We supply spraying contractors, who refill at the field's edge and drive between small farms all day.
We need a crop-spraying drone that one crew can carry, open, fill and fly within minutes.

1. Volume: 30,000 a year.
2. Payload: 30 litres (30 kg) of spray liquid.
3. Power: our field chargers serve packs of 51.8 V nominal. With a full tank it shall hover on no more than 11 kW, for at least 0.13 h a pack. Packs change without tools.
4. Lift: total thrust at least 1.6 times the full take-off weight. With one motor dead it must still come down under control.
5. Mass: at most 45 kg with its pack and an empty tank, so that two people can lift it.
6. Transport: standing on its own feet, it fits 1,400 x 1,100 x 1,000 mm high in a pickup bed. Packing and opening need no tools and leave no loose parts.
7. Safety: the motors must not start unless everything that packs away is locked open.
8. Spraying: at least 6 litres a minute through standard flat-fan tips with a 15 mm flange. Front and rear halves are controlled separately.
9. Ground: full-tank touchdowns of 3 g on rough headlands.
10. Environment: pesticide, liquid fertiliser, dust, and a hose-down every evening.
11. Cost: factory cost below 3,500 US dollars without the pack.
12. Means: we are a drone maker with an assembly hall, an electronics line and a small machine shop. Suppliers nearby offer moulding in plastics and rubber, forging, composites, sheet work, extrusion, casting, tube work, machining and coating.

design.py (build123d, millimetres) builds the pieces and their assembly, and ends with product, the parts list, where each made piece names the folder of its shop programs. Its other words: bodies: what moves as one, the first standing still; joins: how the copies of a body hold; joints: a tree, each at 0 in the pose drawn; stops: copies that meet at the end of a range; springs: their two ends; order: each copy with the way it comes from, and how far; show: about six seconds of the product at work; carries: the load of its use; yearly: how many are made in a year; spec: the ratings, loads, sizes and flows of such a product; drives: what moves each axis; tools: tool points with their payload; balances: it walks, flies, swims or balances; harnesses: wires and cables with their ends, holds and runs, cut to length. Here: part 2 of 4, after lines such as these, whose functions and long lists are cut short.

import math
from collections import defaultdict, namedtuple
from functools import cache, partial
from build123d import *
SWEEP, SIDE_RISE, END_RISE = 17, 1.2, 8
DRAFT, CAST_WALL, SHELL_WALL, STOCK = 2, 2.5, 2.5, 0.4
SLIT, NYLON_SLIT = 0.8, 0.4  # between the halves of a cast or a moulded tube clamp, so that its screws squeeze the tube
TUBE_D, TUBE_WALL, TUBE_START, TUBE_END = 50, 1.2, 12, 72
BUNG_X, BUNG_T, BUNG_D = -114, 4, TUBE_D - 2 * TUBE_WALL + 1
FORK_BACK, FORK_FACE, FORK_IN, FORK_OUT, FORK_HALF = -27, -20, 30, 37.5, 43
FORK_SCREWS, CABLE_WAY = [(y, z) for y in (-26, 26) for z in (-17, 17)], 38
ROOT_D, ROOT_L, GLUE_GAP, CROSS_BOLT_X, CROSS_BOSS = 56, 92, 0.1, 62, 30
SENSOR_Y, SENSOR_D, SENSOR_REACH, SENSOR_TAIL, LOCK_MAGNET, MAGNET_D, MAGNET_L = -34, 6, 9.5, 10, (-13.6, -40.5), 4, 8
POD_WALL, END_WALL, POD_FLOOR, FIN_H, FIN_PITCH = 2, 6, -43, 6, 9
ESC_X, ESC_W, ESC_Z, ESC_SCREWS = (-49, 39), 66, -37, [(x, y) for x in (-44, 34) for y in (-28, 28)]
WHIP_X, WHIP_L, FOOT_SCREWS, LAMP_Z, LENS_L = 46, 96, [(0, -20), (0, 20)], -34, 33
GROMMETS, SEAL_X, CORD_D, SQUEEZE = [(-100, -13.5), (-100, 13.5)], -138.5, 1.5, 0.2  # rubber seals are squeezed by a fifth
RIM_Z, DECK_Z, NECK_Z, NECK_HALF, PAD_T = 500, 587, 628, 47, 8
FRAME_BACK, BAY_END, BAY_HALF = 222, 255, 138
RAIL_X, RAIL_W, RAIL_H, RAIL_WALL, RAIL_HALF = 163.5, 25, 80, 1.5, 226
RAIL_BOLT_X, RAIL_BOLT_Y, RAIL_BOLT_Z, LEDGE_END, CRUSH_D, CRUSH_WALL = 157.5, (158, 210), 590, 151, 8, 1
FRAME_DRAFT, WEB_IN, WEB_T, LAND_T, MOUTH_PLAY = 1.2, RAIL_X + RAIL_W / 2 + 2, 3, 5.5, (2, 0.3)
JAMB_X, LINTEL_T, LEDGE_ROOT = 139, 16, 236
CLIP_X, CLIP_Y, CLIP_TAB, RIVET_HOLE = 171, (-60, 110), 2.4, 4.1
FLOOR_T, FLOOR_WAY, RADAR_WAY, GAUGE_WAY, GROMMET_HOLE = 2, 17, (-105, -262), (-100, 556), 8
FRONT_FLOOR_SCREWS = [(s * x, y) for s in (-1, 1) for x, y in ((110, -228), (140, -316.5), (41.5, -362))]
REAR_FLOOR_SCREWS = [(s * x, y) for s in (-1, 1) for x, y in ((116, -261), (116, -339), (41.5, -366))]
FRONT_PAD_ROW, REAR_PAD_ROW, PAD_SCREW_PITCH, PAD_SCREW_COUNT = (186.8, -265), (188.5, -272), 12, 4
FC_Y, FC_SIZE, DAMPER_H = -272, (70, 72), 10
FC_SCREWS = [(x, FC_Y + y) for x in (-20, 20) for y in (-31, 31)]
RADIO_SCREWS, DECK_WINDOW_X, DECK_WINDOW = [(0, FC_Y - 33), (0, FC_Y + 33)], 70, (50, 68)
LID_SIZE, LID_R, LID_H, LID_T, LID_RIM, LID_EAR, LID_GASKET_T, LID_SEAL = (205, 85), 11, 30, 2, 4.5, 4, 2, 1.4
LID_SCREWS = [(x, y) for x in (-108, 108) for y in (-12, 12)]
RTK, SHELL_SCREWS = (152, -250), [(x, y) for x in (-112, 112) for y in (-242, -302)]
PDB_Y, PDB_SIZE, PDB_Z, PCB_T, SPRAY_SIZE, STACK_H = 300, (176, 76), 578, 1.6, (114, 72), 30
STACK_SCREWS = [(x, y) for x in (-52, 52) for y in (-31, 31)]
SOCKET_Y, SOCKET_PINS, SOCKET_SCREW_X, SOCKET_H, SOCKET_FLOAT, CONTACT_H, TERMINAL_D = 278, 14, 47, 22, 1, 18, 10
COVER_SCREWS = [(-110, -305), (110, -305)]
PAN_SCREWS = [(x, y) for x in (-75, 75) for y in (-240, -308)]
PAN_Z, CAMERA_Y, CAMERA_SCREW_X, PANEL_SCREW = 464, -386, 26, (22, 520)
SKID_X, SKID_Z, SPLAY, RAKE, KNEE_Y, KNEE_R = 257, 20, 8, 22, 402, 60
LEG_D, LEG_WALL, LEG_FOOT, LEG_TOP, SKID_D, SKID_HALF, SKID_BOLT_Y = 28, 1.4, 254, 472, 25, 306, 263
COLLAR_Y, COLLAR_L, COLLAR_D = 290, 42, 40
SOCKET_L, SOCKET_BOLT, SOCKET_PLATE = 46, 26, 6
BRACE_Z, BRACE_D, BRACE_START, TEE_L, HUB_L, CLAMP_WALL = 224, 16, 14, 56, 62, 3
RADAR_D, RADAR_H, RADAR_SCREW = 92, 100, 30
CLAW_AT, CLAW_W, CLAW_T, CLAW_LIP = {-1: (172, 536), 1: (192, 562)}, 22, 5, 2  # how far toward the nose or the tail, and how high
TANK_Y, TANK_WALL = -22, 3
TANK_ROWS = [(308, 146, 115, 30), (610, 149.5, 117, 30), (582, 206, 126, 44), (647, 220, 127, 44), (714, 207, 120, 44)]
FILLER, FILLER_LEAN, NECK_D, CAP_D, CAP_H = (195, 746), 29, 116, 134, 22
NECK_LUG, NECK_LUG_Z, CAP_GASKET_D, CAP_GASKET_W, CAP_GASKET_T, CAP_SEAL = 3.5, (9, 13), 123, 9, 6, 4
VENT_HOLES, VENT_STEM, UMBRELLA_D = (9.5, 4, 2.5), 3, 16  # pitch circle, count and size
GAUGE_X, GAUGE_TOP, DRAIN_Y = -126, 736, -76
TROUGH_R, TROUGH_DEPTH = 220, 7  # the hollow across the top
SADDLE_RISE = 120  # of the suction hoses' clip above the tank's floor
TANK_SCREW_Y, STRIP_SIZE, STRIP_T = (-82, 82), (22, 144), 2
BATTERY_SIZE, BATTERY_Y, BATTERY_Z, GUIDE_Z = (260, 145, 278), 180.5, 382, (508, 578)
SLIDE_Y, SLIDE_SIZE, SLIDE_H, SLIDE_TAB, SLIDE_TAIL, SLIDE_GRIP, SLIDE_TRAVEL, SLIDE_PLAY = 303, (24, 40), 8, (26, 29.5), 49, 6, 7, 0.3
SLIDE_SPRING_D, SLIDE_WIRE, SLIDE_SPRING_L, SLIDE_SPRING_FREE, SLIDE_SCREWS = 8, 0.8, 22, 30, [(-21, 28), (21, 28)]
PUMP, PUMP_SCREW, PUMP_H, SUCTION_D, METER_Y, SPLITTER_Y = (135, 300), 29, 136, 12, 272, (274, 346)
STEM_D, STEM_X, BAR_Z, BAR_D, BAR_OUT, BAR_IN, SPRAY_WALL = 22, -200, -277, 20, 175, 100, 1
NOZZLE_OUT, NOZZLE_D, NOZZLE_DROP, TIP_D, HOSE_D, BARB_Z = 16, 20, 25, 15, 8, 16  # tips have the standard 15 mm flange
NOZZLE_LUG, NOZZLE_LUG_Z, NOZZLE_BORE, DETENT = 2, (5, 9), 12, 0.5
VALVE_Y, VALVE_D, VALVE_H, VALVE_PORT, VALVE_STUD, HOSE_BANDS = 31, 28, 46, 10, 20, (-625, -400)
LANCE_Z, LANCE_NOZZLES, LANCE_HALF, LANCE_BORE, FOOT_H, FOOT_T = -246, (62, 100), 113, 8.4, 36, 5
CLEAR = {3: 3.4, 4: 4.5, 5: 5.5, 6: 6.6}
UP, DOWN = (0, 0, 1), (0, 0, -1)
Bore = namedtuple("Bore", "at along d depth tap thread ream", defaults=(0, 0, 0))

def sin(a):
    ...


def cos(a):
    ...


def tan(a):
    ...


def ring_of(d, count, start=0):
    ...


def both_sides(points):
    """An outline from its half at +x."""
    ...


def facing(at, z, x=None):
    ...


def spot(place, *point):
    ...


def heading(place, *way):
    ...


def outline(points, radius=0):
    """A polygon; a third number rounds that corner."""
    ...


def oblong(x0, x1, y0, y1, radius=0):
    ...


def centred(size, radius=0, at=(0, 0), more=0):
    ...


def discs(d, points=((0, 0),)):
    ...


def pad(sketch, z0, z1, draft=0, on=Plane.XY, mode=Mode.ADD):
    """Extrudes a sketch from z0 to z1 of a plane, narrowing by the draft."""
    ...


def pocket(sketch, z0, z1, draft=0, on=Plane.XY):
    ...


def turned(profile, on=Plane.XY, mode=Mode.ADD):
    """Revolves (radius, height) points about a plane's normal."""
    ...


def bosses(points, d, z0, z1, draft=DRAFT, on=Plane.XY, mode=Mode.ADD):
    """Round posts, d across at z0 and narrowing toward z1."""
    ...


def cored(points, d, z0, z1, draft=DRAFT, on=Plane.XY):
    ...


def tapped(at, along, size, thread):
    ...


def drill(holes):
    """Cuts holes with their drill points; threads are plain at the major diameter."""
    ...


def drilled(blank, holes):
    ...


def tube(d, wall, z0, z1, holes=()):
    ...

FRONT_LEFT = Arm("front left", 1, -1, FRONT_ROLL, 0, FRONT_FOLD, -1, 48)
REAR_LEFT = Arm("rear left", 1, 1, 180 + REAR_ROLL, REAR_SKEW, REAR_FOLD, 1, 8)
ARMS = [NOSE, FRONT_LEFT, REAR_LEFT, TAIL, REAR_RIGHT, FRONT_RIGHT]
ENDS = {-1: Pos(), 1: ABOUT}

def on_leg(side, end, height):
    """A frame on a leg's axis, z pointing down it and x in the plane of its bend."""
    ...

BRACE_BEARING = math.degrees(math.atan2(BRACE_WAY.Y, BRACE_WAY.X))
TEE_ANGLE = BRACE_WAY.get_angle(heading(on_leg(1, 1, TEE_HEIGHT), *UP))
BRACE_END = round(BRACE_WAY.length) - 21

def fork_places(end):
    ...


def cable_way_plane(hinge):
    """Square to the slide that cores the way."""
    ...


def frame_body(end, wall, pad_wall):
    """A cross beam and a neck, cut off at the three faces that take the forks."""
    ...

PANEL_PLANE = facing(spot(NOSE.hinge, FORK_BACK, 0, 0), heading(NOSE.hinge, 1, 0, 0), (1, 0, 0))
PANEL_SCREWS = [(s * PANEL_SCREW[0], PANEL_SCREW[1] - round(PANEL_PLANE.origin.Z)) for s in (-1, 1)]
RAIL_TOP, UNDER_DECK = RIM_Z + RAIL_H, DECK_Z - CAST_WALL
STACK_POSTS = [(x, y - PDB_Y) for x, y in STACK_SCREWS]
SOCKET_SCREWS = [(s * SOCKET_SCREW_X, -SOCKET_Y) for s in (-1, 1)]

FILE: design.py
SLIDE_POSTS, LID_POSTS = [(x, -SLIDE_Y - y) for x, y in SLIDE_SCREWS], [(x, FC_Y + y) for x, y in LID_SCREWS]
GAUGE_SEAT = Pos(GAUGE_WAY[0], -FRAME_BACK - (GAUGE_WAY[1] - RIM_Z) * tan(FRAME_DRAFT), GAUGE_WAY[1]) * Rot(90 + FRAME_DRAFT, 0, 0)  # z into the back wall


def pad_screws(end, side):
    """A row under each side fork ties its pad to the floor, which is the frame's lower chord."""
    x, y = REAR_PAD_ROW if end > 0 else FRONT_PAD_ROW
    return [(side * (x - k * PAD_SCREW_PITCH * sin(SWEEP)), y - k * PAD_SCREW_PITCH * cos(SWEEP)) for k in range(PAD_SCREW_COUNT)]


def floor_screws(end):
    return (REAR_FLOOR_SCREWS if end > 0 else FRONT_FLOOR_SCREWS) + pad_screws(end, -1) + pad_screws(end, 1)


def frame_holes(end):
    holes = [tapped(spot(h, FORK_BACK, y, z), heading(h, -1, 0, 0), 6, PAD_T + 2) for h in fork_places(end) for y, z in FORK_SCREWS]
    holes += [Bore(spot(h, FORK_BACK, SENSOR_Y, 0), heading(h, -1, 0, 0), SENSOR_D + 3.5, PAD_T + 1) for h in fork_places(end)]
    holes += [Bore((s * RAIL_BOLT_X, -y, RAIL_BOLT_Z), DOWN, CLEAR[5], 11) for s in (-1, 1) for y in RAIL_BOLT_Y]
    holes += [tapped((x, y, RIM_Z), UP, 4, 10) for x, y in floor_screws(end)]
    holes += [tapped(PANEL_PLANE.from_local_coords(p), -PANEL_PLANE.z_dir, 4, PAD_T + 2) for p in PANEL_SCREWS]
    lands = [ENDS[end] * claw_place(arm)[0].location for arm in ARMS if arm.side and arm.end != end]
    holes += [tapped(spot(land, 0, *p), heading(land, -1, 0, 0), 4, LAND_T + 2) for land in lands for p in CLAW_SCREWS]
    if end > 0:
        holes += [tapped((x, y, NECK_Z), DOWN, 4, 10) for x, y in SLIDE_POSTS]
        return holes + [tapped((x, y, PDB_Z), UP, 3, 6.5) for x, y in STACK_POSTS] + [tapped((x, y, DECK_Z), DOWN, 4, 10) for x, y in SOCKET_SCREWS + COVER_SCREWS]
    holes.append(Bore(GAUGE_SEAT.position, heading(GAUGE_SEAT, *UP), GROMMET_HOLE, CAST_WALL + 1))
    return (holes + [tapped((x, y, DECK_Z), DOWN, 3, 8) for x, y in FC_SCREWS + LID_POSTS] + [Bore((x, y, DECK_Z), DOWN, CLEAR[3], 9) for x, y in RADIO_SCREWS]
            + [tapped((x, y, DECK_Z), DOWN, 4, 10) for x, y in SHELL_SCREWS] + [tapped((s * RTK[0], RTK[1], DECK_Z), DOWN, 10, 13) for s in (-1, 1)])


def rail_mouth(side):
    low, high = MOUTH_PLAY
    return outline([(side * (RAIL_X + s * (RAIL_W / 2 + play)), z) for s, play, z in ((-1, low, RIM_Z), (1, low, RIM_Z), (1, high, RAIL_TOP), (-1, high, RAIL_TOP))])


def ledge(side):
    """The tongue that lies on a rail."""
    return oblong(*sorted(side * (RAIL_X + s * RAIL_W / 2) for s in (-1, 1)), -LEDGE_ROOT, -LEDGE_END, 5)


@cache
def frame_casting(end):
    """A tub, open below. Its inside is cleared again after the tongues and webs are added."""
    with BuildPart() as frame:
        add(frame_body(end, 0, 0))
        add(frame_body(end, CAST_WALL, PAD_T), mode=Mode.SUBTRACT)
        claw_y, claw_z = CLAW_AT[end]
        for s in (-1, 1):  # a deep web beside each tongue takes the rail's bending to the fork's pad; a land on it carries a claw
            pad(ledge(s), RAIL_TOP, RAIL_BOLT_Z, 3)
            pad(oblong(*sorted((s * RAIL_X, s * (WEB_IN + WEB_T))), -FRAME_BACK - 6, -LEDGE_END, 2.5), RIM_Z + 1, DECK_Z, FRAME_DRAFT)
            pad(oblong(*sorted((s * (WEB_IN - 4), s * (WEB_IN + LAND_T))), -claw_y - 17, 17 - claw_y, 2.5), RIM_Z + 1, claw_z + 20, FRAME_DRAFT)
        add(frame_body(end, CAST_WALL, PAD_T), mode=Mode.SUBTRACT)
        with BuildPart():
            bosses(floor_screws(end) if end > 0 else FRONT_FLOOR_SCREWS, 13.1, NECK_Z - 2, RIM_Z, 1.1)
            for s in (-1, 1):  # jambs and a lintel lead the wall's load round the rail's mouth
                for thick, foot in ((PAD_T, RIM_Z), (LINTEL_T, RAIL_TOP)):
                    pad(oblong(*sorted((s * JAMB_X, s * FRAME_BACK)), -FRAME_BACK - thick, -FRAME_BACK + 3), DECK_Z, foot, FRAME_DRAFT)
            add(frame_body(end, 1, 1), mode=Mode.INTERSECT)
        for s in (-1, 1):
            pocket(rail_mouth(s), LEDGE_END - 2, FRAME_BACK + PAD_T + 1, on=Plane.XZ)
        for hinge in fork_places(end):
            cored([(0, 0)], CABLE_WAY, 10, -PAD_T - 10, DRAFT, cable_way_plane(hinge))
        if end > 0:
            bosses(STACK_POSTS, 7.5, UNDER_DECK + 1, PDB_Z, 4)
            bosses(SOCKET_SCREWS + COVER_SCREWS, 9.5, UNDER_DECK + 1, DECK_Z - 7.5, 5)
            bosses(SLIDE_POSTS, 9.5, NECK_Z - 1, NECK_Z - 7.5, 5)
            pocket(oblong(-25, 25, -SOCKET_Y - 10, -SOCKET_Y + 10, 6), UNDER_DECK, DECK_Z, 6)
        else:
            bosses(FC_SCREWS + LID_POSTS, 8, UNDER_DECK + 1, DECK_Z - 6, 5)
            bosses(RADIO_SCREWS + SHELL_SCREWS, 9, UNDER_DECK + 1, DECK_Z - 7, 5)
            bosses([(-RTK[0], RTK[1]), RTK], 19, UNDER_DECK + 1, DECK_Z - 10, 5)
            for s in (-1, 1):
                pocket(centred(DECK_WINDOW, 8, (s * DECK_WINDOW_X, FC_Y)), UNDER_DECK, DECK_Z, 6)
    return frame.part


def make_front_frame():
    return drilled(frame_casting(-1), frame_holes(-1))


def make_rear_frame():
    return drilled(frame_casting(1), frame_holes(1))


def claw_place(arm):
    """On the far frame's land, x outward, z along the folded tube as nearly as that face allows; and where the tube's axis crosses."""
    folded, (y, z) = arm.folded(arm.root), CLAW_AT[-arm.end]
    way, out = heading(folded, 1, 0, 0), Vector(arm.side * cos(FRAME_DRAFT), 0, sin(FRAME_DRAFT))
    foot = Vector(arm.side * (WEB_IN + LAND_T - (z - RIM_Z - 1) * tan(FRAME_DRAFT)), -arm.end * y, z)
    plane = facing(foot, (way - out * way.dot(out)) * arm.side * arm.end, out)
    return plane, plane.to_local_coords(folded.position + way * ((foot - folded.position).dot(plane.z_dir) / way.dot(plane.z_dir)))


CLAW_SCREWS = [(-11, 7.5), (11, -7.5)]
GUIDE_RIVETS = [(BATTERY_Y + y, z) for y in (-33, 18) for z in (GUIDE_Z[0] + 10, GUIDE_Z[1] - 10)]


def rail_holes(side):
    """The rail's own origin is the middle of its section. Sleeves, and the tank's screws with their key, pass through the lower wall."""
    half, x, holes = RAIL_H / 2, side * (RAIL_BOLT_X - RAIL_X), []
    for y, d in [(e * y, CRUSH_D + 0.3) for e in (-1, 1) for y in RAIL_BOLT_Y] + [(TANK_Y + y, 9.5) for y in TANK_SCREW_Y]:
        holes += [Bore((x, y, half), DOWN, CLEAR[5], 4), Bore((x, y, -half), UP, d, 4)]
    holes += [Bore((side * (CLIP_X - RAIL_X), y, -half), UP, RIVET_HOLE, 4) for y in CLIP_Y]
    return holes + [Bore((-side * RAIL_W / 2, y, z - RIM_Z - half), (side, 0, 0), RIVET_HOLE, 4) for y, z in GUIDE_RIVETS]


def rail(side):
    with BuildPart() as box:
        with BuildSketch(Plane.XZ):
            Rectangle(RAIL_W, RAIL_H)
            Rectangle(RAIL_W - 2 * RAIL_WALL, RAIL_H - 2 * RAIL_WALL, mode=Mode.SUBTRACT)
        extrude(amount=RAIL_HALF, both=True)
        drill(rail_holes(side))
    return box.part


def make_left_rail():
    return rail(1)


def make_right_rail():
    return rail(-1)


def make_crush_sleeve():
    return tube(CRUSH_D, CRUSH_WALL, 0, RAIL_H - RAIL_WALL)


RAIL_BUNG = (RAIL_W - 2 * RAIL_WALL + 1, RAIL_H - 2 * RAIL_WALL + 1)
RAIL_WAYS = {-1: {"front": (11, 4, 3), "nose": (11, 4, -15), "throttle": (2, 4, 22)}, 1: {"front": (11, 4, 3), "link": (4, 4, -22), "supply": (2, 4, 22)}}


def rail_bung(side):
    """Shuts a rail's end, and keeps the leads off its sawn edge and its bolts."""
    with BuildPart() as sheet:
        pad(centred(RAIL_BUNG, 1), 0, BUNG_T)
        for d, *at in RAIL_WAYS[side].values():
            cored([at], d, 0, BUNG_T, 0)
    return sheet.part


def make_rail_bung():
    return rail_bung(-1)


def make_left_rail_bung():
    return rail_bung(1)


def make_seam_sealant():
    """Fills the wedge that the casting's draft leaves beside a rail, whose face is x = 0."""
    with BuildPart() as bead:
        pad(outline([(0, 0), (MOUTH_PLAY[0], 0), (MOUTH_PLAY[1], RAIL_H), (0, RAIL_H)]), -3, 3, on=Plane.XZ)
    return bead.part


def make_tank_strip():
    """The tank's shoulder bears on it, close to the sump's wall."""
    with BuildPart() as strip:
        pad(centred(STRIP_SIZE, 3), 0, STRIP_T)
    return strip.part


def claw_holes():
    return [Bore((CLAW_T, *p), (-1, 0, 0), CLEAR[4], CLAW_T + 1) for p in CLAW_SCREWS]


@cache
def claw_moulding(arm):
    """A ribbed C of 55 D on a webbed stalk; its lips close over the folded tube and hold it with about 25 N."""
    centre = claw_place(arm)[1]
    u, v, r, s, mouth = centre.X, centre.Y, TUBE_D / 2 + 0.5, math.copysign(1, centre.Y), TUBE_D / 2 - CLAW_LIP
    opening = outline([(u, v - mouth), (u + 13, v - mouth), (u + 40, v - r - 16), (u + 40, v + r + 16), (u + 13, v + mouth), (u, v + mouth)])
    heel, back = (1, s * 21), (u - r - 2, v + s * 3)
    with BuildPart() as claw:
        for way in (-1, 1):
            pad(outline([heel, (1, -s * 16), (CLAW_T + 1, -s * 16), (u - 3, v - s * (r + 2)), back]), 0, way * CLAW_T / 2, 3)
            pad(outline([heel, (CLAW_T + 1.5, s * 20), (u - r + 2.5, v), back]), 0, way * (CLAW_W / 2 - 2), 1)
            bosses([(u - 9, v)], 2 * (r + CLAW_T + 1), 0, way * (CLAW_T / 2 + 0.5), 3)
        cored([(u, v)], 2 * r + 2, -CLAW_W, CLAW_W, 0)
        pocket(oblong(u + 9, u + 40, v - 40, v + 40), -CLAW_W, CLAW_W)
        for way in (-1, 1):
            pad(discs(2 * (r + CLAW_T), [(u, v)]) - discs(2 * r, [(u, v)]) - opening, 0, way * CLAW_W / 2, 1)
            pad(oblong(0, CLAW_T, *sorted((-s * 17, s * 22)), 1), 0, way * (CLAW_W / 2 + 2), 0.6)
    return claw.part


def make_lower_claw():
    return drilled(claw_moulding(REAR_LEFT), claw_holes())


def make_upper_claw():
    return drilled(claw_moulding(FRONT_LEFT), claw_holes())


GUIDE_DEPTH, GUIDE_T, RIB_HALF = RAIL_X - RAIL_W / 2 - BATTERY_SIZE[0] / 2 - 1, CLIP_TAB, 8


def make_battery_guide():
    """Lies on the rail's inner face, y up."""
    high = GUIDE_Z[1] - GUIDE_Z[0]
    with BuildPart() as guide:
        pad(oblong(-40, 40, 0, high, 5), 0, GUIDE_T, DRAFT)
        groove = [(RIB_HALF + 3.4, 1), (RIB_HALF + 3.4, high - 10), (RIB_HALF + 7, high - 2), (RIB_HALF + 4, high - 1), (RIB_HALF + 0.2, high - 9.5), (RIB_HALF + 0.2, 4.2)]
        pad(outline(both_sides(groove)), GUIDE_T, GUIDE_DEPTH, 1)
        for s in (-1, 1):
            pad(oblong(*sorted((s * (RIB_HALF + 2), s * 37)), high / 2 - 1.1, high / 2 + 1.1), GUIDE_T, 12, 1)
        cored([(s * (y - BATTERY_Y), z - GUIDE_Z[0]) for s in (-1, 1) for y, z in GUIDE_RIVETS], CLEAR[4], 0, GUIDE_T, 0)
    return guide.part


def make_battery_catch():
    """A sprung bolt, tip at y = 0. The battery's lip pushes it back on the way down and is then caught beneath it."""
    half, length = SLIDE_SIZE[0] / 2, SLIDE_SIZE[1]
    with BuildPart() as slide:
        pad(outline(both_sides([(half, 0), (half, length), (3.5, length), (3.5, SLIDE_TAIL)]), 1), 0, SLIDE_H, DRAFT)
        split(bisect_by=facing((0, 0, 2), (0, -1, 1)), keep=Keep.BOTTOM)
        pad(oblong(-9, 9, *SLIDE_TAB, 1), SLIDE_H, SLIDE_H + 15, DRAFT)
        for y0, y1 in ((7, SLIDE_TAB[0] - 0.5), (SLIDE_TAB[1] + 0.5, length - 3)):
            pocket(oblong(3 - half, half - 3, y0, y1, 2), SLIDE_H, 3, 5)
    return slide.part


HOUSING_START, HOUSING_WALL, SPRING_END = 19, 2.8, SLIDE_TAIL + SLIDE_SPRING_L


def slide_room(more):
    wide, narrow, step = SLIDE_SIZE[0] / 2 + SLIDE_PLAY + more, SLIDE_SPRING_D / 2 + 2 * SLIDE_PLAY + more, SLIDE_SIZE[1] + SLIDE_TRAVEL + 0.5 + more
    return outline(both_sides([(wide, 0), (wide, step), (narrow, step), (narrow, SPRING_END + SLIDE_PLAY + more)]), 0.8)


def make_catch_housing():
    """Guides the battery's catch and holds its spring."""
    roof, (x, y) = SLIDE_H + SLIDE_PLAY, SLIDE_SCREWS[1]
    with BuildPart() as housing:
        pad(slide_room(HOUSING_WALL), 0, roof + HOUSING_WALL, DRAFT)
        pad(oblong(-x - 6, x + 6, y - 7, y + 7, 5), 0, HOUSING_WALL, DRAFT)
        split(bisect_by=facing((0, HOUSING_START, 0), (0, cos(DRAFT), -sin(DRAFT))), keep=Keep.TOP)
        pocket(slide_room(0), 0, roof, DRAFT)
        pocket(oblong(-9.3, 9.3, SLIDE_TAB[0], SLIDE_TAB[1] + SLIDE_TRAVEL, 0.8), roof, roof + HOUSING_WALL)
        cored(SLIDE_SCREWS, CLEAR[4], 0, HOUSING_WALL, 0)
    return housing.part


def make_catch_spring():
    return tube(SLIDE_SPRING_D, SLIDE_WIRE, 0, SLIDE_SPRING_L)


CAMERA_SCREWS = [(-CAMERA_SCREW_X, CAMERA_Y), (CAMERA_SCREW_X, CAMERA_Y)]
SPLITTER_SCREWS, METER_SCREWS = [(-8, 0), (8, 0)], [(-20, -22), (20, -22)]
FLOOR_NECK = [(NECK_HALF, -401, 4)]
FLOOR_CORNER = [(145, -FRAME_BACK, 2), (145, -235, 9)]  # round a leg's socket; the slit between them drains the frame
FRONT_FLOOR = both_sides(FLOOR_CORNER + [(201.5, -235, 4), (175, -322, 6), (NECK_HALF, -322, 4)] + FLOOR_NECK)
REAR_FLOOR = both_sides([(BAY_HALF, -BAY_END - 0.5, 8), (BAY_HALF, -FRAME_BACK, 4)] + FLOOR_CORNER + [(205.5, -235, 4), (180.5, -322, 6), (148, -345, 6), (NECK_HALF, -345, 4)] + FLOOR_NECK)


def floor_nuts(end):
    """Where press nuts M4 stand in a floor plate."""
    common = CAMERA_SCREWS + [(x, y - SPLITTER_Y[end > 0]) for x, y in SPLITTER_SCREWS]
    if end < 0:
        return common + PAN_SCREWS
    return common + [(s * PUMP[0] + e * PUMP_SCREW, -PUMP[1]) for s in (-1, 1) for e in (-1, 1)] + [(x, y - METER_Y) for x, y in METER_SCREWS]


def floor_holes(end):
    """Diameter and places: screws, press nuts and cable ways."""
    ways = (FLOOR_WAY, [(-PUMP[0], -PUMP[1]), (PUMP[0], -PUMP[1]), (0, -METER_Y)]) if end > 0 else (GROMMET_HOLE, [RADAR_WAY])
    return [(CLEAR[4], floor_screws(end)), (5.4, floor_nuts(end)), (FLOOR_WAY, [(0, CAMERA_Y)]), ways]


def floor_plate(end):
    """Closes the frame into a box."""
    with BuildPart() as plate:
        with BuildSketch():
            add(outline(REAR_FLOOR if end > 0 else FRONT_FLOOR))
            for d, points in floor_holes(end):
                add(discs(d, points), mode=Mode.SUBTRACT)
        extrude(amount=FLOOR_T, dir=UP)
    return plate.part


def make_front_floor():
    return floor_plate(-1)


def make_rear_floor():
    return floor_plate(1)


# ---------------------------------------------------------------- landing gear

KNEE_ANGLE = 90 + RAKE
KNEE_LEAD = KNEE_R * tan(KNEE_ANGLE / 2)
LEG_STRAIGHTS = (KNEE_Y - KNEE_LEAD - LEG_FOOT, LEG_TOP / cos(RAKE) - KNEE_LEAD)


def make_leg():
    knee, up = Vector(KNEE_Y, 0), Vector(-sin(RAKE), cos(RAKE))
    top = knee + up * (LEG_TOP / cos(RAKE))
    with BuildPart() as leg:
        with BuildLine():
            foot = Line((LEG_FOOT, 0), (KNEE_Y - KNEE_LEAD, 0))
            bend = JernArc(foot @ 1, (1, 0), KNEE_R, KNEE_ANGLE)
            Line(bend @ 1, top)
        with BuildSketch(Plane.YZ.offset(LEG_FOOT)):
            Circle(LEG_D / 2)
            Circle(LEG_D / 2 - LEG_WALL, mode=Mode.SUBTRACT)
        sweep()
        drill([Bore(p + Vector(0, 0, LEG_D / 2), DOWN, CLEAR[4], LEG_D + 1) for p in (Vector(SKID_BOLT_Y, 0), top - up * SOCKET_BOLT)])
    return leg.part


SKID_HOLES = [Bore((SKID_D / 2, 0, s * SKID_BOLT_Y), (-1, 0, 0), CLEAR[4], SKID_D + 1) for s in (-1, 1)]


def make_skid():
    return tube(SKID_D, RAIL_WALL, -SKID_HALF, SKID_HALF, SKID_HOLES)


def make_skid_collar():
    r, root, half = COLLAR_D / 2, LEG_D / 2 + 3, COLLAR_L / 2
    ribs = [p for z in (-13, 0, 13) for p in ((root, z - 5), (r, z - 3.5, 1), (r, z + 3.5, 1), (root, z + 5))]
    with BuildPart() as collar:
        turned([(LEG_D / 2, -half), (root, -half + 0.5), *ribs, (root, half - 0.5), (LEG_D / 2, half)])
    return collar.part


SOCKET_R = LEG_D / 2 + 3.2
SOCKET_SEAT = Plane(on_leg(1, -1, LEG_TOP).inverse() * Pos(0, 0, RIM_Z))  # the frame's underside, seen from the leg's end


def socket_holes(hand):
    flip = lambda v: Vector(v.X, hand * v.Y, v.Z)
    return ([tapped(flip(SOCKET_SEAT.from_local_coords((RAIL_BOLT_X, -y))), flip(-SOCKET_SEAT.z_dir), 5, 15) for y in RAIL_BOLT_Y]
            + [Bore((0, SOCKET_R + 1, SOCKET_BOLT), (0, -1, 0), CLEAR[4], 2 * SOCKET_R + 3)])


@cache
def socket_casting():
    """z runs down the leg from its end; the plate and its bosses are drawn along z too."""
    def slanted(sketch, shrunk, z0, z1):
        shift = lambda z: Pos(0, 0, z / -SOCKET_SEAT.z_dir.Z)
        loft([shift(z0) * (SOCKET_SEAT * sketch.face()), shift(z1) * (SOCKET_SEAT * shrunk.face())], ruled=True)

    plan = lambda k: outline([(146 + k, -149 - k, 6), (172 - k, -149 - k, 6), (213 - k, -196, 14), (213 - k, -234 + k, 14), (146 + k, -234 + k, 8)])
    drift = SOCKET_SEAT.to_local_coords(SOCKET_SEAT.origin + Vector(0, 0, 8))
    with BuildPart() as socket:
        bosses([(0, 0)], 2 * SOCKET_R + 2 * (SOCKET_BOLT + 30) * tan(1), -30, SOCKET_L, 1)
        split(bisect_by=SOCKET_SEAT.offset(-1), keep=Keep.BOTTOM)
        bore = LEG_D / 2 - 0.3
        turned([(0, -30), (bore - 3.5, -30), (bore - 2.5, STOCK), (bore - 1.2, STOCK), (bore, SOCKET_L - 1.5), (bore + 0.9, SOCKET_L), (0, SOCKET_L)], mode=Mode.SUBTRACT)
        slanted(plan(0), plan(0.5), 0, SOCKET_PLATE)
        for y in RAIL_BOLT_Y:
            at = [(RAIL_BOLT_X - drift.X, -y - drift.Y)]
            slanted(discs(12.5, at), discs(11.5, at), 0, 10)
    return socket.part


def leg_socket(hand):
    with BuildPart() as socket:
        add(socket_casting() if hand > 0 else socket_casting().mirror(Plane.XZ))
        cored([(0, 0)], LEG_D + GLUE_GAP, SOCKET_L, 0, 0)
        drill(socket_holes(hand))
    return socket.part


def make_leg_socket_a():
    return leg_socket(1)


def make_leg_socket_b():
    return leg_socket(-1)


def make_brace():
    return tube(BRACE_D, SPRAY_WALL, BRACE_START, BRACE_END)


def lying(angle):
    return facing((0, 0, 0), (cos(angle), sin(angle), 0), DOWN)


def half_clamp(sleeves, web, through, pilots, boss_h, screw=3.5):
    """Half of a split fitting, above z = 0. Sleeves: angle, tube diameter, start, end, and where the bore starts."""
    with BuildPart() as half:
        for angle, d, start, end, _ in sleeves:
            r = d / 2 + CLAMP_WALL
            turned([(0, start), (d / 2, start), (r, start + 1), (r, end - 1), (d / 2, end), (0, end)], lying(angle))
        split(bisect_by=Plane.XY.offset(NYLON_SLIT / 2), keep=Keep.TOP)
        pad(web, NYLON_SLIT / 2, CLAMP_WALL, DRAFT)
        bosses(through, 2 * screw + 1.5, NYLON_SLIT / 2, CLAMP_WALL + 1.5)
        if pilots:
            bosses(pilots, 2 * screw + 1, NYLON_SLIT / 2, boss_h, 1)
            cored(pilots, 0.85 * screw, boss_h, 0, 0.6)
        cored(through, screw + 0.5, 0, CLAMP_WALL + 1.5, 0)
        for angle, d, _, end, start in sleeves:
            turned([(0, start - 1), (d / 2, start), (d / 2, end + 3), (0, end + 3)], lying(angle), Mode.SUBTRACT)
    return half.part


TEE_SCREWS = [(-20.5, 0), (22, -8), (22, 27)]


def tee_sleeves(hand):
    return [(hand * 90, LEG_D, -22, 36, -22), (hand * (90 - TEE_ANGLE), BRACE_D, 5, TEE_L, 4)]


def brace_tee(hand):
    """The leg lies along y and the brace leaves toward +x. Half a takes two screws' heads and the third's thread, half b the reverse."""
    screws = [(x, hand * y) for x, y in TEE_SCREWS]
    web = outline([(x, hand * y, 4) for x, y in ((-26, -7), (0, -17), (27, -14), (40, 16), (26, 33), (0, 31), (-26, 7))])
    return half_clamp(tee_sleeves(hand), web, screws[:1] if hand < 0 else screws[1:], screws[1:] if hand < 0 else screws[:1], 10)


def make_brace_tee_a():
    return brace_tee(1)


def make_brace_tee_b():
    return brace_tee(-1)


RADAR_SCREWS = ring_of(2 * RADAR_SCREW, 4)
HUB_SLEEVES = [(a, BRACE_D, 10, HUB_L, BRACE_START - 0.5) for a in (BRACE_BEARING, -BRACE_BEARING, 180 + BRACE_BEARING, 180 - BRACE_BEARING)]


def make_brace_hub():
    return half_clamp(HUB_SLEEVES, discs(2 * RADAR_SCREW + 16), RADAR_SCREWS, [], 0, 4)


# ---------------------------------------------------------------- shells

SHELL_FOOT, SHELL_BACK, SHELL_ARCH, SLOT_HALF, SLOT_TOP = 498, -154, (-347, 603), 54, 634
# facets of the left half: a point and the outward normal
SHELL_FACETS = [((224, -338, 500), (0.89, -0.46, 0.04)), ((196, -394, 500), (0.15, -1, 0.04)), ((224, -338, 500), (1, 0.2, 0.04)),
                ((194, -391, 574), (0.17, -0.44, 1)), ((205, -290, 606), (0.22, -0.02, 1)), ((0, -260, 623), (0, -0.02, 1))]
HUMP_FACETS = [((77, -260, 637), (0.42, -0.03, 1)), ((62, -400, 600), (1, -0.45, 0.55)), ((56, -411, 580), (0, -1, 0.2)), ((0, -260, 645), (0, -0.02, 1))]
CHEEK, CHEEK_Z, CHEEK_DEPTH = (-118, -9), 34, 3.5  # the sunk band across each front facet
DOME_TOP, DOME_D, VENT_L, VENT_W, LATCH_NOTCH_Y = 671, 40, 126, 34, -384


def faceted(facets, inset, radius):
    """A block trimmed by the facets and their mirror images, with every ridge rounded."""
    with BuildPart() as body:
        pad(oblong(-300, 300, -500, SHELL_BACK + 20), SHELL_FOOT - 20, 720)
        for (x, y, z), (a, b, c) in facets:
            for s in (1, -1) if a else (1,):
                split(bisect_by=facing((s * x, y, z), (s * a, b, c)).offset(-inset), keep=Keep.BOTTOM)
        ridges = [e for e in body.edges() if e.center().Z > SHELL_FOOT - 19 and e.center().Y < SHELL_BACK + 19 and abs(e.center().X) < 299]
        fillet(ridges, radius - inset)
    return body.part


@cache
def shell_body(inset):
    with BuildPart() as body:
        add(faceted(HUMP_FACETS, inset, 12))
        pad(outline(both_sides([(60, -413 + inset), (170, -340), (170, SHELL_BACK + 20)])), 560, 700, mode=Mode.INTERSECT)
        split(bisect_by=facing((0, -410, 583 - inset), (0, 0.1, 1)), keep=Keep.TOP)
        add(faceted(SHELL_FACETS, inset, 9))
        r, (x, y, z), (a, b, c) = DOME_D / 2 - inset, *SHELL_FACETS[1]
        for s in (-1, 1):
            cheek, rim = facing((s * x, y, z), (s * a, b, c), (-b, s * a, 0)).offset(-inset), inset / 3
            pocket(oblong(*sorted((s * (CHEEK[0] - rim), s * (CHEEK[1] + rim))), CHEEK_Z - rim, 110), 1, -CHEEK_DEPTH, 55, cheek)
            turned([(0, 600), (r + 18, 600), (r + 2, 640, 20), (r, DOME_TOP - inset, 6 - inset), (0, DOME_TOP - inset)], facing((s * RTK[0], RTK[1], 0), UP))
    return body.part


def vent_plane(side):
    (x, y, z), (a, b, c) = HUMP_FACETS[0]
    return facing((side * x, y, z), (side * a, b, c), (0, c, -b))


def vent_outline(less):
    a, b = VENT_L / 2 - less, VENT_W / 2 - less
    return outline([(-a, -b / 3), (-a + 22, -b), (a - 22, -b), (a, -b / 3), (a, b / 3), (a - 22, b), (-a + 22, b), (-a, b / 3)], 3)


@cache
def make_nose_shell():
    with BuildPart() as shell:
        add(shell_body(0))
        add(shell_body(SHELL_WALL), mode=Mode.SUBTRACT)
        arch_y, arch_z = SHELL_ARCH
        pocket(outline([(-500, 400), (-500, SHELL_FOOT), (arch_y - 3, SHELL_FOOT), (arch_y, 580, 10), (arch_y + 36, arch_z, 10), (SHELL_BACK, arch_z), (SHELL_BACK - 3, 700), (0, 700), (0, 400)]),
               -300, 300, on=Plane.YZ)
        pocket(outline(both_sides([(SLOT_HALF + 3, SHELL_FOOT - 1), (SLOT_HALF, 596, 10), (SLOT_HALF - 3, SLOT_TOP, 8)])), 380, 430, on=Plane.XZ)
        for s in (-1, 1):
            extrude(vent_plane(s) * vent_outline(5).face(), 8, dir=UP, both=True, mode=Mode.SUBTRACT)
        pocket(oblong(-14, 14, -440, LATCH_NOTCH_Y, 5), 660, 620, DRAFT)
        with BuildPart():
            bosses(SHELL_SCREWS, 14.5, DECK_Z + 60, DECK_Z, 1)
            add(shell_body(SHELL_WALL / 2), mode=Mode.INTERSECT)
        cored(SHELL_SCREWS, 10, DECK_Z + 60, DECK_Z + SHELL_WALL, 1)
        cored(SHELL_SCREWS, CLEAR[4], DECK_Z, DECK_Z + SHELL_WALL, 0)
    return shell.part


def make_vent_grille():
    with BuildPart() as grille:
        pad(vent_outline(0), 0, 2, 15)
        with BuildSketch() as slots:
            with GridLocations(6, 0, 15, 1):
                SlotOverall(VENT_W - 14, 2.5, rotation=90)
        extrude(amount=2, mode=Mode.SUBTRACT)
    return grille.part


PAN_PLAN = [(140, -156), (140, -246), (196, -256), (219, -338), (193, -391), (56, -411)]
PAN_TOP = SHELL_FOOT - 0.5


@cache
def pan_body(inset):
    with BuildPart() as body:
        with BuildSketch() as plan:
            add(outline(both_sides(PAN_PLAN), 26))
            if inset:
                offset(amount=-inset / cos(28))
        pad(plan.sketch, PAN_TOP, PAN_Z + inset, 28)
    return body.part


@cache
def make_belly_pan():
    seat = RIM_Z - FLOOR_T
    with BuildPart() as pan:
        add(pan_body(0))
        add(pan_body(SHELL_WALL), mode=Mode.SUBTRACT)
        bosses(PAN_SCREWS, 16, PAN_Z + 1, seat, 1.5)
        cored(PAN_SCREWS, 11.5, PAN_Z, seat - SHELL_WALL, 1.5)
        cored(PAN_SCREWS, CLEAR[4], seat, seat - SHELL_WALL, 0)
        pocket(oblong(-38, 38, -440, CAMERA_Y + 17, 5), PAN_TOP + 1, PAN_Z - 1, DRAFT)
        notch = lambda at, half: outline([(at - half - 3, RIM_Z), (at - half, PAN_Z + 6, 6), (at + half, PAN_Z + 6, 6), (at + half + 3, RIM_Z)])
        for s in (-1, 1):
            pocket(notch(-SPLITTER_Y[0] - 14, 26), s * 130, s * 300, on=Plane.YZ)  # a side arm's hose and catch bolt
            pocket(notch(s * 112, 16), 150, 185, on=Plane.XZ)  # feed hose and radar cable
    return pan.part


PANEL_TOP, PANEL_FOOT, PANEL_T, BUMPER_Y, BUMPER_H = -46, -90, 9, -78, 23


def make_end_panel():
    """Covers the neck under the nose or tail fork; the folded arm rests on its hollow bumper."""
    with BuildPart() as panel:
        pad(oblong(-SLOT_HALF, SLOT_HALF, PANEL_FOOT, PANEL_TOP, 6), 0, PANEL_T, 5)
        pad(oblong(-14, 14, BUMPER_Y - 9, BUMPER_Y + 9, 6), PANEL_T, BUMPER_H, 10)
        pocket(oblong(2 - SLOT_HALF, SLOT_HALF - 2, PANEL_FOOT + 2, PANEL_TOP - 2, 4), 0, PANEL_T - 2, 5)
        pocket(oblong(-12.3, 12.3, BUMPER_Y - 7.3, BUMPER_Y + 7.3, 4.3), PANEL_T - 2, BUMPER_H - 2, 10)
        bosses(PANEL_SCREWS, 8.5, PANEL_T - 1, 0)
        cored(PANEL_SCREWS, CLEAR[4] + 0.2, 0, PANEL_T, 0.7)
    return panel.part


COVER_PLAN, COVER_H = [(58, -258), (172, -258), (166, -316), (142, -341), (52, -341), (52, -312)], 24


def cover_body(inset):
    with BuildPart() as body:
        with BuildSketch() as plan:
            add(outline(both_sides([(58, -298)] + COVER_PLAN), 7))
            if inset:
                offset(amount=-inset)
        pad(plan.sketch, DECK_Z, DECK_Z + COVER_H - inset, 4)
        fillet(body.faces().sort_by(Axis.Z)[-1].edges(), 4 - inset)
    return body.part


def make_tail_cover():
    with BuildPart() as cover:
        add(cover_body(0))
        add(cover_body(2), mode=Mode.SUBTRACT)
        bosses(COVER_SCREWS, 13.5, DECK_Z + COVER_H - 1, DECK_Z, 1)
        cored(COVER_SCREWS, 9.5, DECK_Z + COVER_H, DECK_Z + SHELL_WALL, 1)
        cored(COVER_SCREWS, CLEAR[4], DECK_Z, DECK_Z + SHELL_WALL, 0)
    return cover.part


# ---------------------------------------------------------------- tank

FILLER_PLANE = facing((FILLER[0], 0, FILLER[1]), (sin(FILLER_LEAN), 0, cos(FILLER_LEAN)), (cos(FILLER_LEAN), 0, -sin(FILLER_LEAN)))


def tank_section(row, inset, lift=0, toward=None):
    """A row's outline; a lifted one lies on the way toward another row."""
    share = lift / (toward[0] - row[0]) if toward else 0
    z, w, l, r = (a + (b - a) * share for a, b in zip(row, toward or row))
    w, l = w - inset, l - inset
    crown = l * tan(1.5)
    return Pos(0, 0, z) * outline(both_sides([(w - crown, -l, r - inset), (w, 0, 400), (w - crown, l, r - inset)])).face()

@cache
def tank_body(inset):
    """A narrow sump that hangs between the rails, and a creased head that rests on them."""
    floor, waist, shoulder, crease, top = TANK_ROWS
    with BuildPart() as body:
        loft([tank_section(shoulder, inset, inset, crease), tank_section(crease, inset), tank_section(top, inset, -inset, crease)], ruled=True)
        fillet(body.faces().sort_by(Axis.Z)[-1].edges(), 24 - inset)
        fillet(body.faces().sort_by(Axis.Z)[0].edges(), 5.5 - inset)
        with BuildPart() as sump:
            loft([tank_section(floor, inset, inset, waist), tank_section(waist, inset)], ruled=True)
            fillet(sump.faces().sort_by(Axis.Z)[0].edges(), 18 - inset)
        fillet(next(f for f in body.faces() if f.inner_wires()).inner_wires()[0].edges(), 3.5 + inset)
        r = NECK_D / 2 - inset
        turned([(0, -90), (r + 3, -90), (r, 2 - CAP_H), (r, inset and 1), (0, inset and 1)], FILLER_PLANE)
        cone = body.faces().filter_by(GeomType.CONE).sort_by_distance(FILLER_PLANE.origin)[0]
        fillet([e for e in cone.edges() if all(FILLER_PLANE.to_local_coords(e @ t).Z < 1 - CAP_H for t in (0, 1))], 2 + inset)
        if not inset:
            for s in (-1, 1):
                with BuildPart():
                    for way in (-1, 1):
                        pad(oblong(*sorted((s * (r - 2), s * (r + NECK_LUG + 2))), -NECK_LUG_Z[1], -NECK_LUG_Z[0]), 0, way * NECK_D / 8, 1, Plane(FILLER_PLANE.location * Plane.XZ.location))
                    bosses([(0, 0)], NECK_D + 2 * NECK_LUG, 0, -CAP_H, 0, FILLER_PLANE, Mode.INTERSECT)
        turned([(0, top[0] - 12), (42 - inset * 1.2, top[0] - 12), (17 - inset * 0.54, GAUGE_TOP - inset, 5 - inset), (0, GAUGE_TOP - inset)], facing((GAUGE_X, 0, 0), UP))
        fillet(body.faces().sort_by_distance((0, 0, top[0]))[0].inner_wires()[0].edges(), 6 + inset)
        trough = discs(2 * (TROUGH_R + inset), [(0, top[0] - TROUGH_DEPTH + TROUGH_R)]) & oblong(-top[1], top[1], crease[0], top[0] + 1)
        pocket(trough, -crease[2], crease[2], on=Plane.XZ)
    return body.part


TANK_FEET = [facing((s * RAIL_BOLT_X, y, TANK_ROWS[2][0]), DOWN) for s in (-1, 1) for y in TANK_SCREW_Y]
SUMP_LEAN = math.degrees(math.atan((TANK_ROWS[1][2] - TANK_ROWS[0][2]) / (TANK_ROWS[1][0] - TANK_ROWS[0][0])))
SADDLE_AT = Pos(0, -TANK_ROWS[0][2], TANK_ROWS[0][0]) * Rot(SUMP_LEAN, 0, 0) * Pos(0, 0, SADDLE_RISE)
DRAIN = facing((0, DRAIN_Y, TANK_ROWS[0][0]), DOWN, (1, 0, 0))
TANK_HOLES = [Bore(DRAIN.origin, UP, 25, 6), Bore((GAUGE_X, 0, GAUGE_TOP), DOWN, 20, 6), *(Bore(p.origin, UP, 9, 6) for p in TANK_FEET)]


def make_tank():
    with BuildPart() as tank:
        add(tank_body(0))
        add(tank_body(TANK_WALL), mode=Mode.SUBTRACT)
        drill(TANK_HOLES)
    return tank.part


def bayonet_windows(neck, lug):
    half, d = neck / 8 + 2.9, neck + 2 * lug
    return [oblong(*sorted((0, s * neck)), -half, half) & (discs(d + 1.5) - discs(d - 8)) for s in (-1, 1)]


def bayonet_cap(neck, lug, ledge, wall):
    """A quarter-turn cap, open toward -z with its floor at z = 0. Two ledges, moulded through windows in the floor, ride under the
    neck's lugs, which the seal then draws in between two ramped detents."""
    r, half, mouth, seat = neck / 2 + lug + 0.3, neck / 8 + 2.5, -ledge - wall, neck / 8 + 0.05
    with BuildSketch() as sectors:
        Circle(r + 1)
        Circle(neck / 2 + 0.3, mode=Mode.SUBTRACT)
        Rectangle(2 * r + 4, 2 * half, mode=Mode.INTERSECT)
    with BuildPart() as cap:
        turned([(0, 0), (r, 0), (r + 0.3, mouth), (r + wall, mouth), (r + wall - 0.3, wall, wall * 0.8), (0, wall)], Plane.XY.rotated((0, 0, 70)))
        pad(sectors.sketch, mouth, -0.5)
        for window in bayonet_windows(neck, lug):
            pocket(window, wall, -ledge, 0.6)
        with BuildPart():
            for s in (-1, 1):
                pad(outline([(s * (seat + y), z - ledge) for y, z in ((0, 0), (2.3, 0), (0.8, DETENT), (0.4, DETENT))]), -neck, neck, on=Plane.YZ)
            pad(sectors.sketch, mouth, 0, mode=Mode.INTERSECT)
    return cap.part


def make_filler_cap():
    with BuildPart() as cap:
        add(bayonet_cap(NECK_D, NECK_LUG, CAP_SEAL + NECK_LUG_Z[1], 3))
        for k in range(18):
            pad(oblong(CAP_D / 2 - 3.2, CAP_D / 2, -2, 2, 1), -CAP_SEAL - NECK_LUG_Z[1] - 3, 0, 1, Plane.XY.rotated((0, 0, 20 * k)))
        turned([(36, 2), (39, 2), (38.6, 6), (36.4, 6)])
        cored(ring_of(*VENT_HOLES[:2]), VENT_HOLES[2], 0, 3, 0)
        cored([(0, 0)], VENT_STEM, 0, 3, 0)
    return cap.part


def make_cap_gasket():
    return tube(CAP_GASKET_D, CAP_GASKET_W, 0, CAP_GASKET_T)


# ---------------------------------------------------------------- spray gear

STEM_TOP, STEM_FOOT, LANCE_FOOT, CUP_TOP, BARB_END, SOCKET_TOP = -29, 13, -4, 26, 26, 42
STEM_CLAMP_SCREWS, STEM_PEG_Z, STEM_PEG_D = [(10, 33), (18.5, -44)], -44, 4
STEM_HOLES = [Bore((0, STEM_D / 2, STEM_PEG_Z), (0, -1, 0), STEM_PEG_D + 0.1, STEM_D + 1)]
STEM_SLEEVES = [(0, TUBE_D, -20, 20, -23), (-90, STEM_D, 10, 62, -STEM_TOP)]


def make_stem_clamp():
    """The arm lies along x and the stem hangs toward -y; two like halves face each other, and their pegs clock the stem."""
    web = outline(both_sides([(16, 38.5), (18, 0), (24.5, -38), (24.5, -50), (10, -58)]), 4)
    with BuildPart() as half:
        add(half_clamp(STEM_SLEEVES, web, STEM_CLAMP_SCREWS, [(-x, y) for x, y in STEM_CLAMP_SCREWS], 10))
        with BuildPart():
            for x in (-16.5, 16.5):  # a bead along each edge
                r = TUBE_D / 2 + CLAMP_WALL
                turned([(r - 0.5, x - 2), (r + 1.2, x - 1.2, 0.6), (r + 1.2, x + 1.2, 0.6), (r - 0.5, x + 2)], lying(0))
            split(bisect_by=Plane.XY.offset(NYLON_SLIT / 2), keep=Keep.TOP)
        bosses([(0, STEM_PEG_Z)], STEM_PEG_D, STEM_D / 2 + 0.5, STEM_D / 2 - 3, 3)
    return half.part


FOOT_Z = POD_FLOOR - FIN_H


BAND_W, BAND_T, BAND_STRETCH = 8, 2, 2.6
HOSE_AXIS = (TUBE_D + HOSE_D) / 2 + BAND_T


def make_hose_band():
    """Is stretched over an arm's tube; the hose passes through its eye at +x."""
    with BuildPart() as band:
        bosses([(0, 0)], TUBE_D + 2 * BAND_T, -BAND_W / 2, BAND_W / 2, 1)
        bosses([(HOSE_AXIS, 0)], HOSE_D + 2 * BAND_T + 1, -BAND_W / 2, BAND_W / 2, 1)
        cored([(0, 0)], TUBE_D - BAND_STRETCH, -BAND_W / 2, BAND_W / 2, 0.6)
        cored([(HOSE_AXIS, 0)], HOSE_D + 0.2, -BAND_W / 2, BAND_W / 2, 0.6)
    return band.part


def make_spray_stem():
    return tube(STEM_D, SPRAY_WALL, BAR_Z + STEM_FOOT, STEM_TOP, STEM_HOLES)


def make_lance_stem():
    return tube(STEM_D, SPRAY_WALL, LANCE_Z + LANCE_FOOT, FOOT_Z - CLAMP_WALL)


def make_spray_bar():
    return tube(BAR_D, SPRAY_WALL, -BAR_IN, BAR_OUT)


def barb(plane, start):
    turned([(0, start), (3.6, start), (3.6, BARB_END - 12), (2.8, BARB_END - 11.8), (2.8, BARB_END - 6), (3.4, BARB_END - 5.8), (2.5, BARB_END), (0, BARB_END)], plane)


def valve_port(x, y):
    return tapped((x, y, CUP_TOP), DOWN, VALVE_PORT, VALVE_STUD + 2)


@cache
def spray_tee_moulding():
    """Joins stem and bar; beside them the valve screws into a cup that feeds two hose barbs."""
    with BuildPart() as tee:
        bosses([(0, 0)], BAR_D + 2 * CLAMP_WALL, -BARB_END, BARB_END, 0, Plane.YZ)
        bosses([(0, 0)], STEM_D + 7, 0, SOCKET_TOP, 1)
        turned([(0, -7), (8.3, -7, 2), (8.6, 0), (8.1, CUP_TOP), (0, CUP_TOP)], facing((0, VALVE_Y, 0), UP, (0, 1, 0)))
        pad(oblong(-2, 2, 11, VALVE_Y - 5), 0, CUP_TOP - 2, 1)
        for s in (-1, 1):
            barb(facing((0, VALVE_Y, 0), (s, 0, 0)), 4)
        cored([(0, 0)], STEM_D + 0.6, SOCKET_TOP, STEM_FOOT, 0.5)
        cored([(0, 0)], STEM_D - 3, STEM_FOOT, 2, 1)
        cored([(0, VALVE_Y)], 8.4, CUP_TOP, -4, 1)
        for s in (-1, 1):
            cored([(0, 0)], BAR_D + 0.55, s * BARB_END, 0, 0.5, Plane.YZ)
            cored([(VALVE_Y, 0)], 3.2, s * BARB_END, 0, 0.5, Plane.YZ)
    return tee.part


def make_spray_tee():
    return drilled(spray_tee_moulding(), [valve_port(0, VALVE_Y)])


def nozzle_lugs(x):
    for way in (-1, 1):
        pad(oblong(x - NOZZLE_D / 2 - NOZZLE_LUG + 0.1, x + NOZZLE_D / 2 + NOZZLE_LUG - 0.1, *(z - NOZZLE_DROP for z in NOZZLE_LUG_Z)), 0, way * NOZZLE_D / 8, 1, Plane.XZ)


def make_nozzle_body():
    """A plug for the bar's end, a barb above it, and an outlet with two lugs for a quarter-turn cap."""
    plug, r = -NOZZLE_OUT - 14, NOZZLE_D / 2
    with BuildPart() as body:
        turned([(0, -NOZZLE_DROP), (r, -NOZZLE_DROP), (r, -12), (r - 0.4, -11.5), (r - 0.6, BARB_Z + 6, 3), (0, BARB_Z + 6.5)])
        turned([(0, plug), (BAR_D / 2 - 1.6, plug), (BAR_D / 2 - 1.05, plug + 1), (BAR_D / 2 - 1.05, -NOZZLE_OUT), (BAR_D / 2, -NOZZLE_OUT), (BAR_D / 2 - 1.5, 0), (0, 0)], Plane.YZ)
        barb(facing((0, 0, BARB_Z), (-1, 0, 0)), 4)
        nozzle_lugs(0)
        cored([(0, 0)], NOZZLE_BORE, -NOZZLE_DROP, BARB_Z + 3, 0.5)
        cored([(0, 0)], 13, plug, -8.5, 1, Plane.YZ)
        cored([(0, BARB_Z)], 3.2, -BARB_END, 0, 0.5, Plane.YZ)
    return body.part


TIP_T, TIP_GASKET_T, TIP_GASKET_BORE = 3, 3, 7
TIP_GASKET_D = NOZZLE_D + 2 * NOZZLE_LUG + 0.4  # 0.2 under the cap's bore
TIP_SEAL = TIP_GASKET_T * (1 - SQUEEZE)
NOZZLE_LEDGE = TIP_T + TIP_SEAL + NOZZLE_LUG_Z[1]


def make_tip_gasket():
    return tube(TIP_GASKET_D, (TIP_GASKET_D - TIP_GASKET_BORE) / 2, 0, TIP_GASKET_T)


def make_nozzle_cap():
    ledge, wall = NOZZLE_LEDGE, 2.2
    with BuildPart() as cap:
        add(bayonet_cap(NOZZLE_D, NOZZLE_LUG, ledge, wall))
        for s in (-1, 1):
            pad(oblong(-1.5, 1.5, *sorted((s * 13, s * 19)), 1), -ledge - wall, 0, 1)
        cored([(0, 0)], 11, 0, wall, 0)
    return cap.part


MANIFOLD_HOLES = [valve_port(s * VALVE_Y, 0) for s in (-1, 1)]


@cache
def manifold_moulding():
    """Two separate channels, each from a valve to a pair of outlets."""
    outlets, floor = [(s * x, 0) for s in (-1, 1) for x in LANCE_NOZZLES], LANCE_FOOT
    with BuildPart() as manifold:
        turned([(0, -LANCE_HALF), (7.5, -LANCE_HALF), (6.3, 0), (7.5, LANCE_HALF), (0, LANCE_HALF)], Plane.YZ.rotated((40, 0, 0)))
        turned([(0, floor - 3.5), (STEM_D / 2 + 3, floor - 3, 3), (STEM_D / 2 + 3, SOCKET_TOP), (0, SOCKET_TOP)], Plane.XY.rotated((0, 0, 50)))
        for s in (-1, 1):
            turned([(0, -1), (5.5, -1), (8.1, 5), (8.1, CUP_TOP), (0, CUP_TOP)], facing((s * VALVE_Y, 0, 0), UP, (1, 1, 0)))
        for x, _ in outlets:
            turned([(0, -NOZZLE_DROP), (NOZZLE_D / 2, -NOZZLE_DROP), (NOZZLE_D / 2, -8), (5.5, 0), (0, 0)], facing((x, 0, 0), UP, (1, 1, 0)))
            nozzle_lugs(x)
        cored([(0, 0)], STEM_D + 0.9, SOCKET_TOP, floor, 0.5)
        cored([(-VALVE_Y, 0), (VALVE_Y, 0)], 8.4, CUP_TOP, 0, 2.5)
        for x, _ in outlets:
            turned([(0, -NOZZLE_DROP), (NOZZLE_BORE / 2, -NOZZLE_DROP), (NOZZLE_BORE / 2 - 0.2, -9), (2.2, -5), (2, -1), (0, -1)], facing((x, 0, 0), UP, (1, 1, 0)), Mode.SUBTRACT)
        for s in (-1, 1):
            cored([(0, 0)], LANCE_BORE, s * LANCE_HALF, s * 15, 0.5, Plane.YZ)
    return manifold.part


def make_lance_manifold():
    return drilled(manifold_moulding(), MANIFOLD_HOLES)


PLUG_L, PLUG_T = 8, 2


def make_manifold_plug():
    """Shuts the end that the channel's core leaves open."""
    r = (LANCE_BORE - GLUE_GAP) / 2
    with BuildPart() as plug:
        bosses([(0, 0)], 15, 0, PLUG_T)
        bosses([(0, 0)], 2 * r, 0, -PLUG_L, 0.6)
        cored([(0, 0)], 2 * r - 4, -PLUG_L, 0, 1)
    return plug.part


BRANCH_X, BRANCH_DROP = -27, 11


def make_lance_foot():
    with BuildPart() as foot:
        pad(outline([(7, -26), (18, 0), (7, 26), (-7, 26), (BRANCH_X - 6, 5), (BRANCH_X - 6, -5), (-7, -26)], 5), 0, -CLAMP_WALL, DRAFT)
        pad(oblong(-5, 5, -25, 25, 4.5), -1, -FOOT_T, DRAFT)
        bosses([(0, 0)], STEM_D + 7, -1, -FOOT_H, 1)
        bosses([(BRANCH_X, 0)], 8, -1, -BRANCH_DROP, 1)
        cored([(0, 0)], STEM_D + 0.7, -FOOT_H, -CLAMP_WALL, 0.5)
        cored([(BRANCH_X, 0)], 2.8, 0, -BRANCH_DROP, 0)
        cored(FOOT_SCREWS, CLEAR[4], 0, -FOOT_T, 0)
    return foot.part


# ---------------------------------------------------------------- boards

ESC_MIDDLE = sum(ESC_X) / 2
BOARDS = {"Speed controller": ((ESC_X[1] - ESC_X[0], ESC_W), [(x - ESC_MIDDLE, y) for x, y in ESC_SCREWS]),
          "Flight controller": (FC_SIZE, [(x, y - FC_Y) for x, y in FC_SCREWS]),
          "Distribution board": (PDB_SIZE, STACK_SCREWS), "Spray board": (SPRAY_SIZE, STACK_SCREWS)}
BOARD_HOLE, SOCKET_PIN_D = 3.2, 6
VOLTS, FULL_VOLTS, PUMP_AMPS, AUX_AMPS, FLIGHT_AMPS = 51.8, 58.8, 1.2, 3.5, 0.6
MOTOR_AMPS, PHASE_AMPS = 35, 48  # from the battery, and in the winding at 6 N m: hovering with a full tank

# series and nets from pin 1
FEED, AUX, SUPPLY = ("XT90", "GND", "VBAT"), ("XT30", "GND", "VAUX"), ("PH", "FLIGHT_12V", "GND")
BUS = lambda k="": ("GH", "CANH", "CANL", f"THROTTLE{k}", "GND")
LOCK = lambda k: ("GH", "SENSOR_3V3", f"LOCK{k}", "GND")
LINK, THROTTLES = ("PH", "+12V", "RADAR_12V", "GND", "GND", "AUXH", "AUXL", "CANH", "CANL", "VIDEO2"), ("GH", "THROTTLE3", "THROTTLE4", "THROTTLE5", "GND")
RADAR_PINS, RADIO_PINS = ("PH", "RADAR_12V", "AUXH", "AUXL", "GND"), ("GH", "RADIO_12V", "TX", "RX", "VIDEO1", "VIDEO2", "GND")
GAUGE_PINS, METER_PINS = ("GH", "SENSOR_3V3", "LEVEL", "EMPTY", "GND"), ("GH", "REAR_12V", "FLOW1", "FLOW2", "GND")
CAMERA_PINS = [("GH", rail, "AUXH", "AUXL", f"VIDEO{k}", "GND") for k, rail in ((1, "+12V"), (2, "REAR_12V"))]
PUMP_PINS = [("XH", f"VPUMP{k}", "GND", f"PUMP{k}", f"TACHO{k}", f"PRESSURE{k}") for k in (1, 2)]
# x, y, turn and pins of each board's sockets; arms are numbered from the nose round by the left
SOCKETS = {
    "Speed controller": {"J1": (-39, 5.5, 0, ("wire", "VBAT")), "J7": (-39, -5.5, 0, ("wire", "GND")), "J2": (23.8, -14, 90, ("wire", "U", "V", "W")), "J3": (-28, 28.5, 0, BUS()),
                         "J4": (-30, -28.5, 0, ("GH", "LAMP", "GND")), "J5": (-39, -17, 90, ("GH", "VALVE_12V", "VALVE1")), "J6": (-39, 17, 90, ("GH", "VALVE_12V", "VALVE2"))},
    "Flight controller": {"J1": (28, 16, 90, LINK), "J9": (28, 8.8, 90, SUPPLY), "J2": (32, 1.3, 90, BUS(2)), "J10": (32, -7.9, 90, LOCK(2)),
                          "J3": (32, -17.1, 90, BUS(1)), "J4": (32, -27.5, 90, CAMERA_PINS[0]),
                          "J5": (-32, 29.5, -90, GAUGE_PINS), "J13": (-32, 19.7, -90, THROTTLES), "J6": (-28, 12.2, -90, RADAR_PINS), "J7": (-32, -1.3, -90, BUS(6)),
                          "J11": (-32, -10.5, -90, LOCK(6)), "J8": (-32, -20.9, -90, RADIO_PINS), "J12": (-32, -31.3, -90, LOCK(1))},
    "Distribution board": {"J2": (-63, -30.45, 90, FEED), "J3": (-63, 19.55, 90, FEED), "J4": (-5.45, 13, 0, FEED), "J5": (63, -19.55, -90, FEED),
                           "J6": (63, 5.45, -90, FEED), "J7": (63, 30.45, -90, FEED), "J8": (-26.5, 29, 0, AUX), "J9": (-81, 1, -90, SUPPLY)},
    "Spray board": {"J1": (-21.5, 24.5, 0, AUX), "J2": (-42, -30, 0, LINK), "J3": (-51, -14, 90, PUMP_PINS[0]), "J4": (51, -14, 90, PUMP_PINS[1]),
                    "J5": (-51, 11, 90, BUS(3)), "J6": (51, 11, 90, BUS(5)), "J7": (26, 30, 0, BUS(4)), "J8": (6, 30, 0, CAMERA_PINS[1]), "J9": (24, -30, 0, METER_PINS),
                    "J10": (41, -30, 0, THROTTLES), "J11": (-51, 21.5, 90, LOCK(3)), "J12": (51, 21.5, 90, LOCK(5)), "J13": (38, 30, 0, LOCK(4))}}


def bare_board(name, *wire_holes):
    (w, h), screws = BOARDS[name]
    with BuildPart() as board:
        pad(oblong(-w / 2, w / 2, -h / 2, h / 2), 0, PCB_T)
        for points, d in ((screws, BOARD_HOLE), *wire_holes):
            cored(points, d, 0, PCB_T, 0)
    return board.part


def make_speed_controller():
    feed, phase = (SOCKETS["Speed controller"][reference] for reference in ("J1", "J2"))
    return bare_board("Speed controller", ([(feed[0], k * feed[1]) for k in (-1, 1)] + [(phase[0], k * phase[1]) for k in (-1, 0, 1)], 4.4))


def make_flight_controller():
    return bare_board("Flight controller")


def make_distribution_board():
    return bare_board("Distribution board", ([(s * SOCKET_PINS, SOCKET_Y - PDB_Y) for s in (-1, 1)], TERMINAL_D + 0.2))


def make_spray_board():
    return bare_board("Spray board")


def lid_outline(inset):
    return centred(LID_SIZE, LID_R, more=-inset)


def lid_body(inset):
    with BuildPart() as body:
        pad(lid_outline(LID_RIM - LID_T + inset), LID_SEAL, LID_H - inset, 1.5)
        fillet(body.faces().sort_by(Axis.Z)[-1].edges(), 5 - inset)
    return body.part
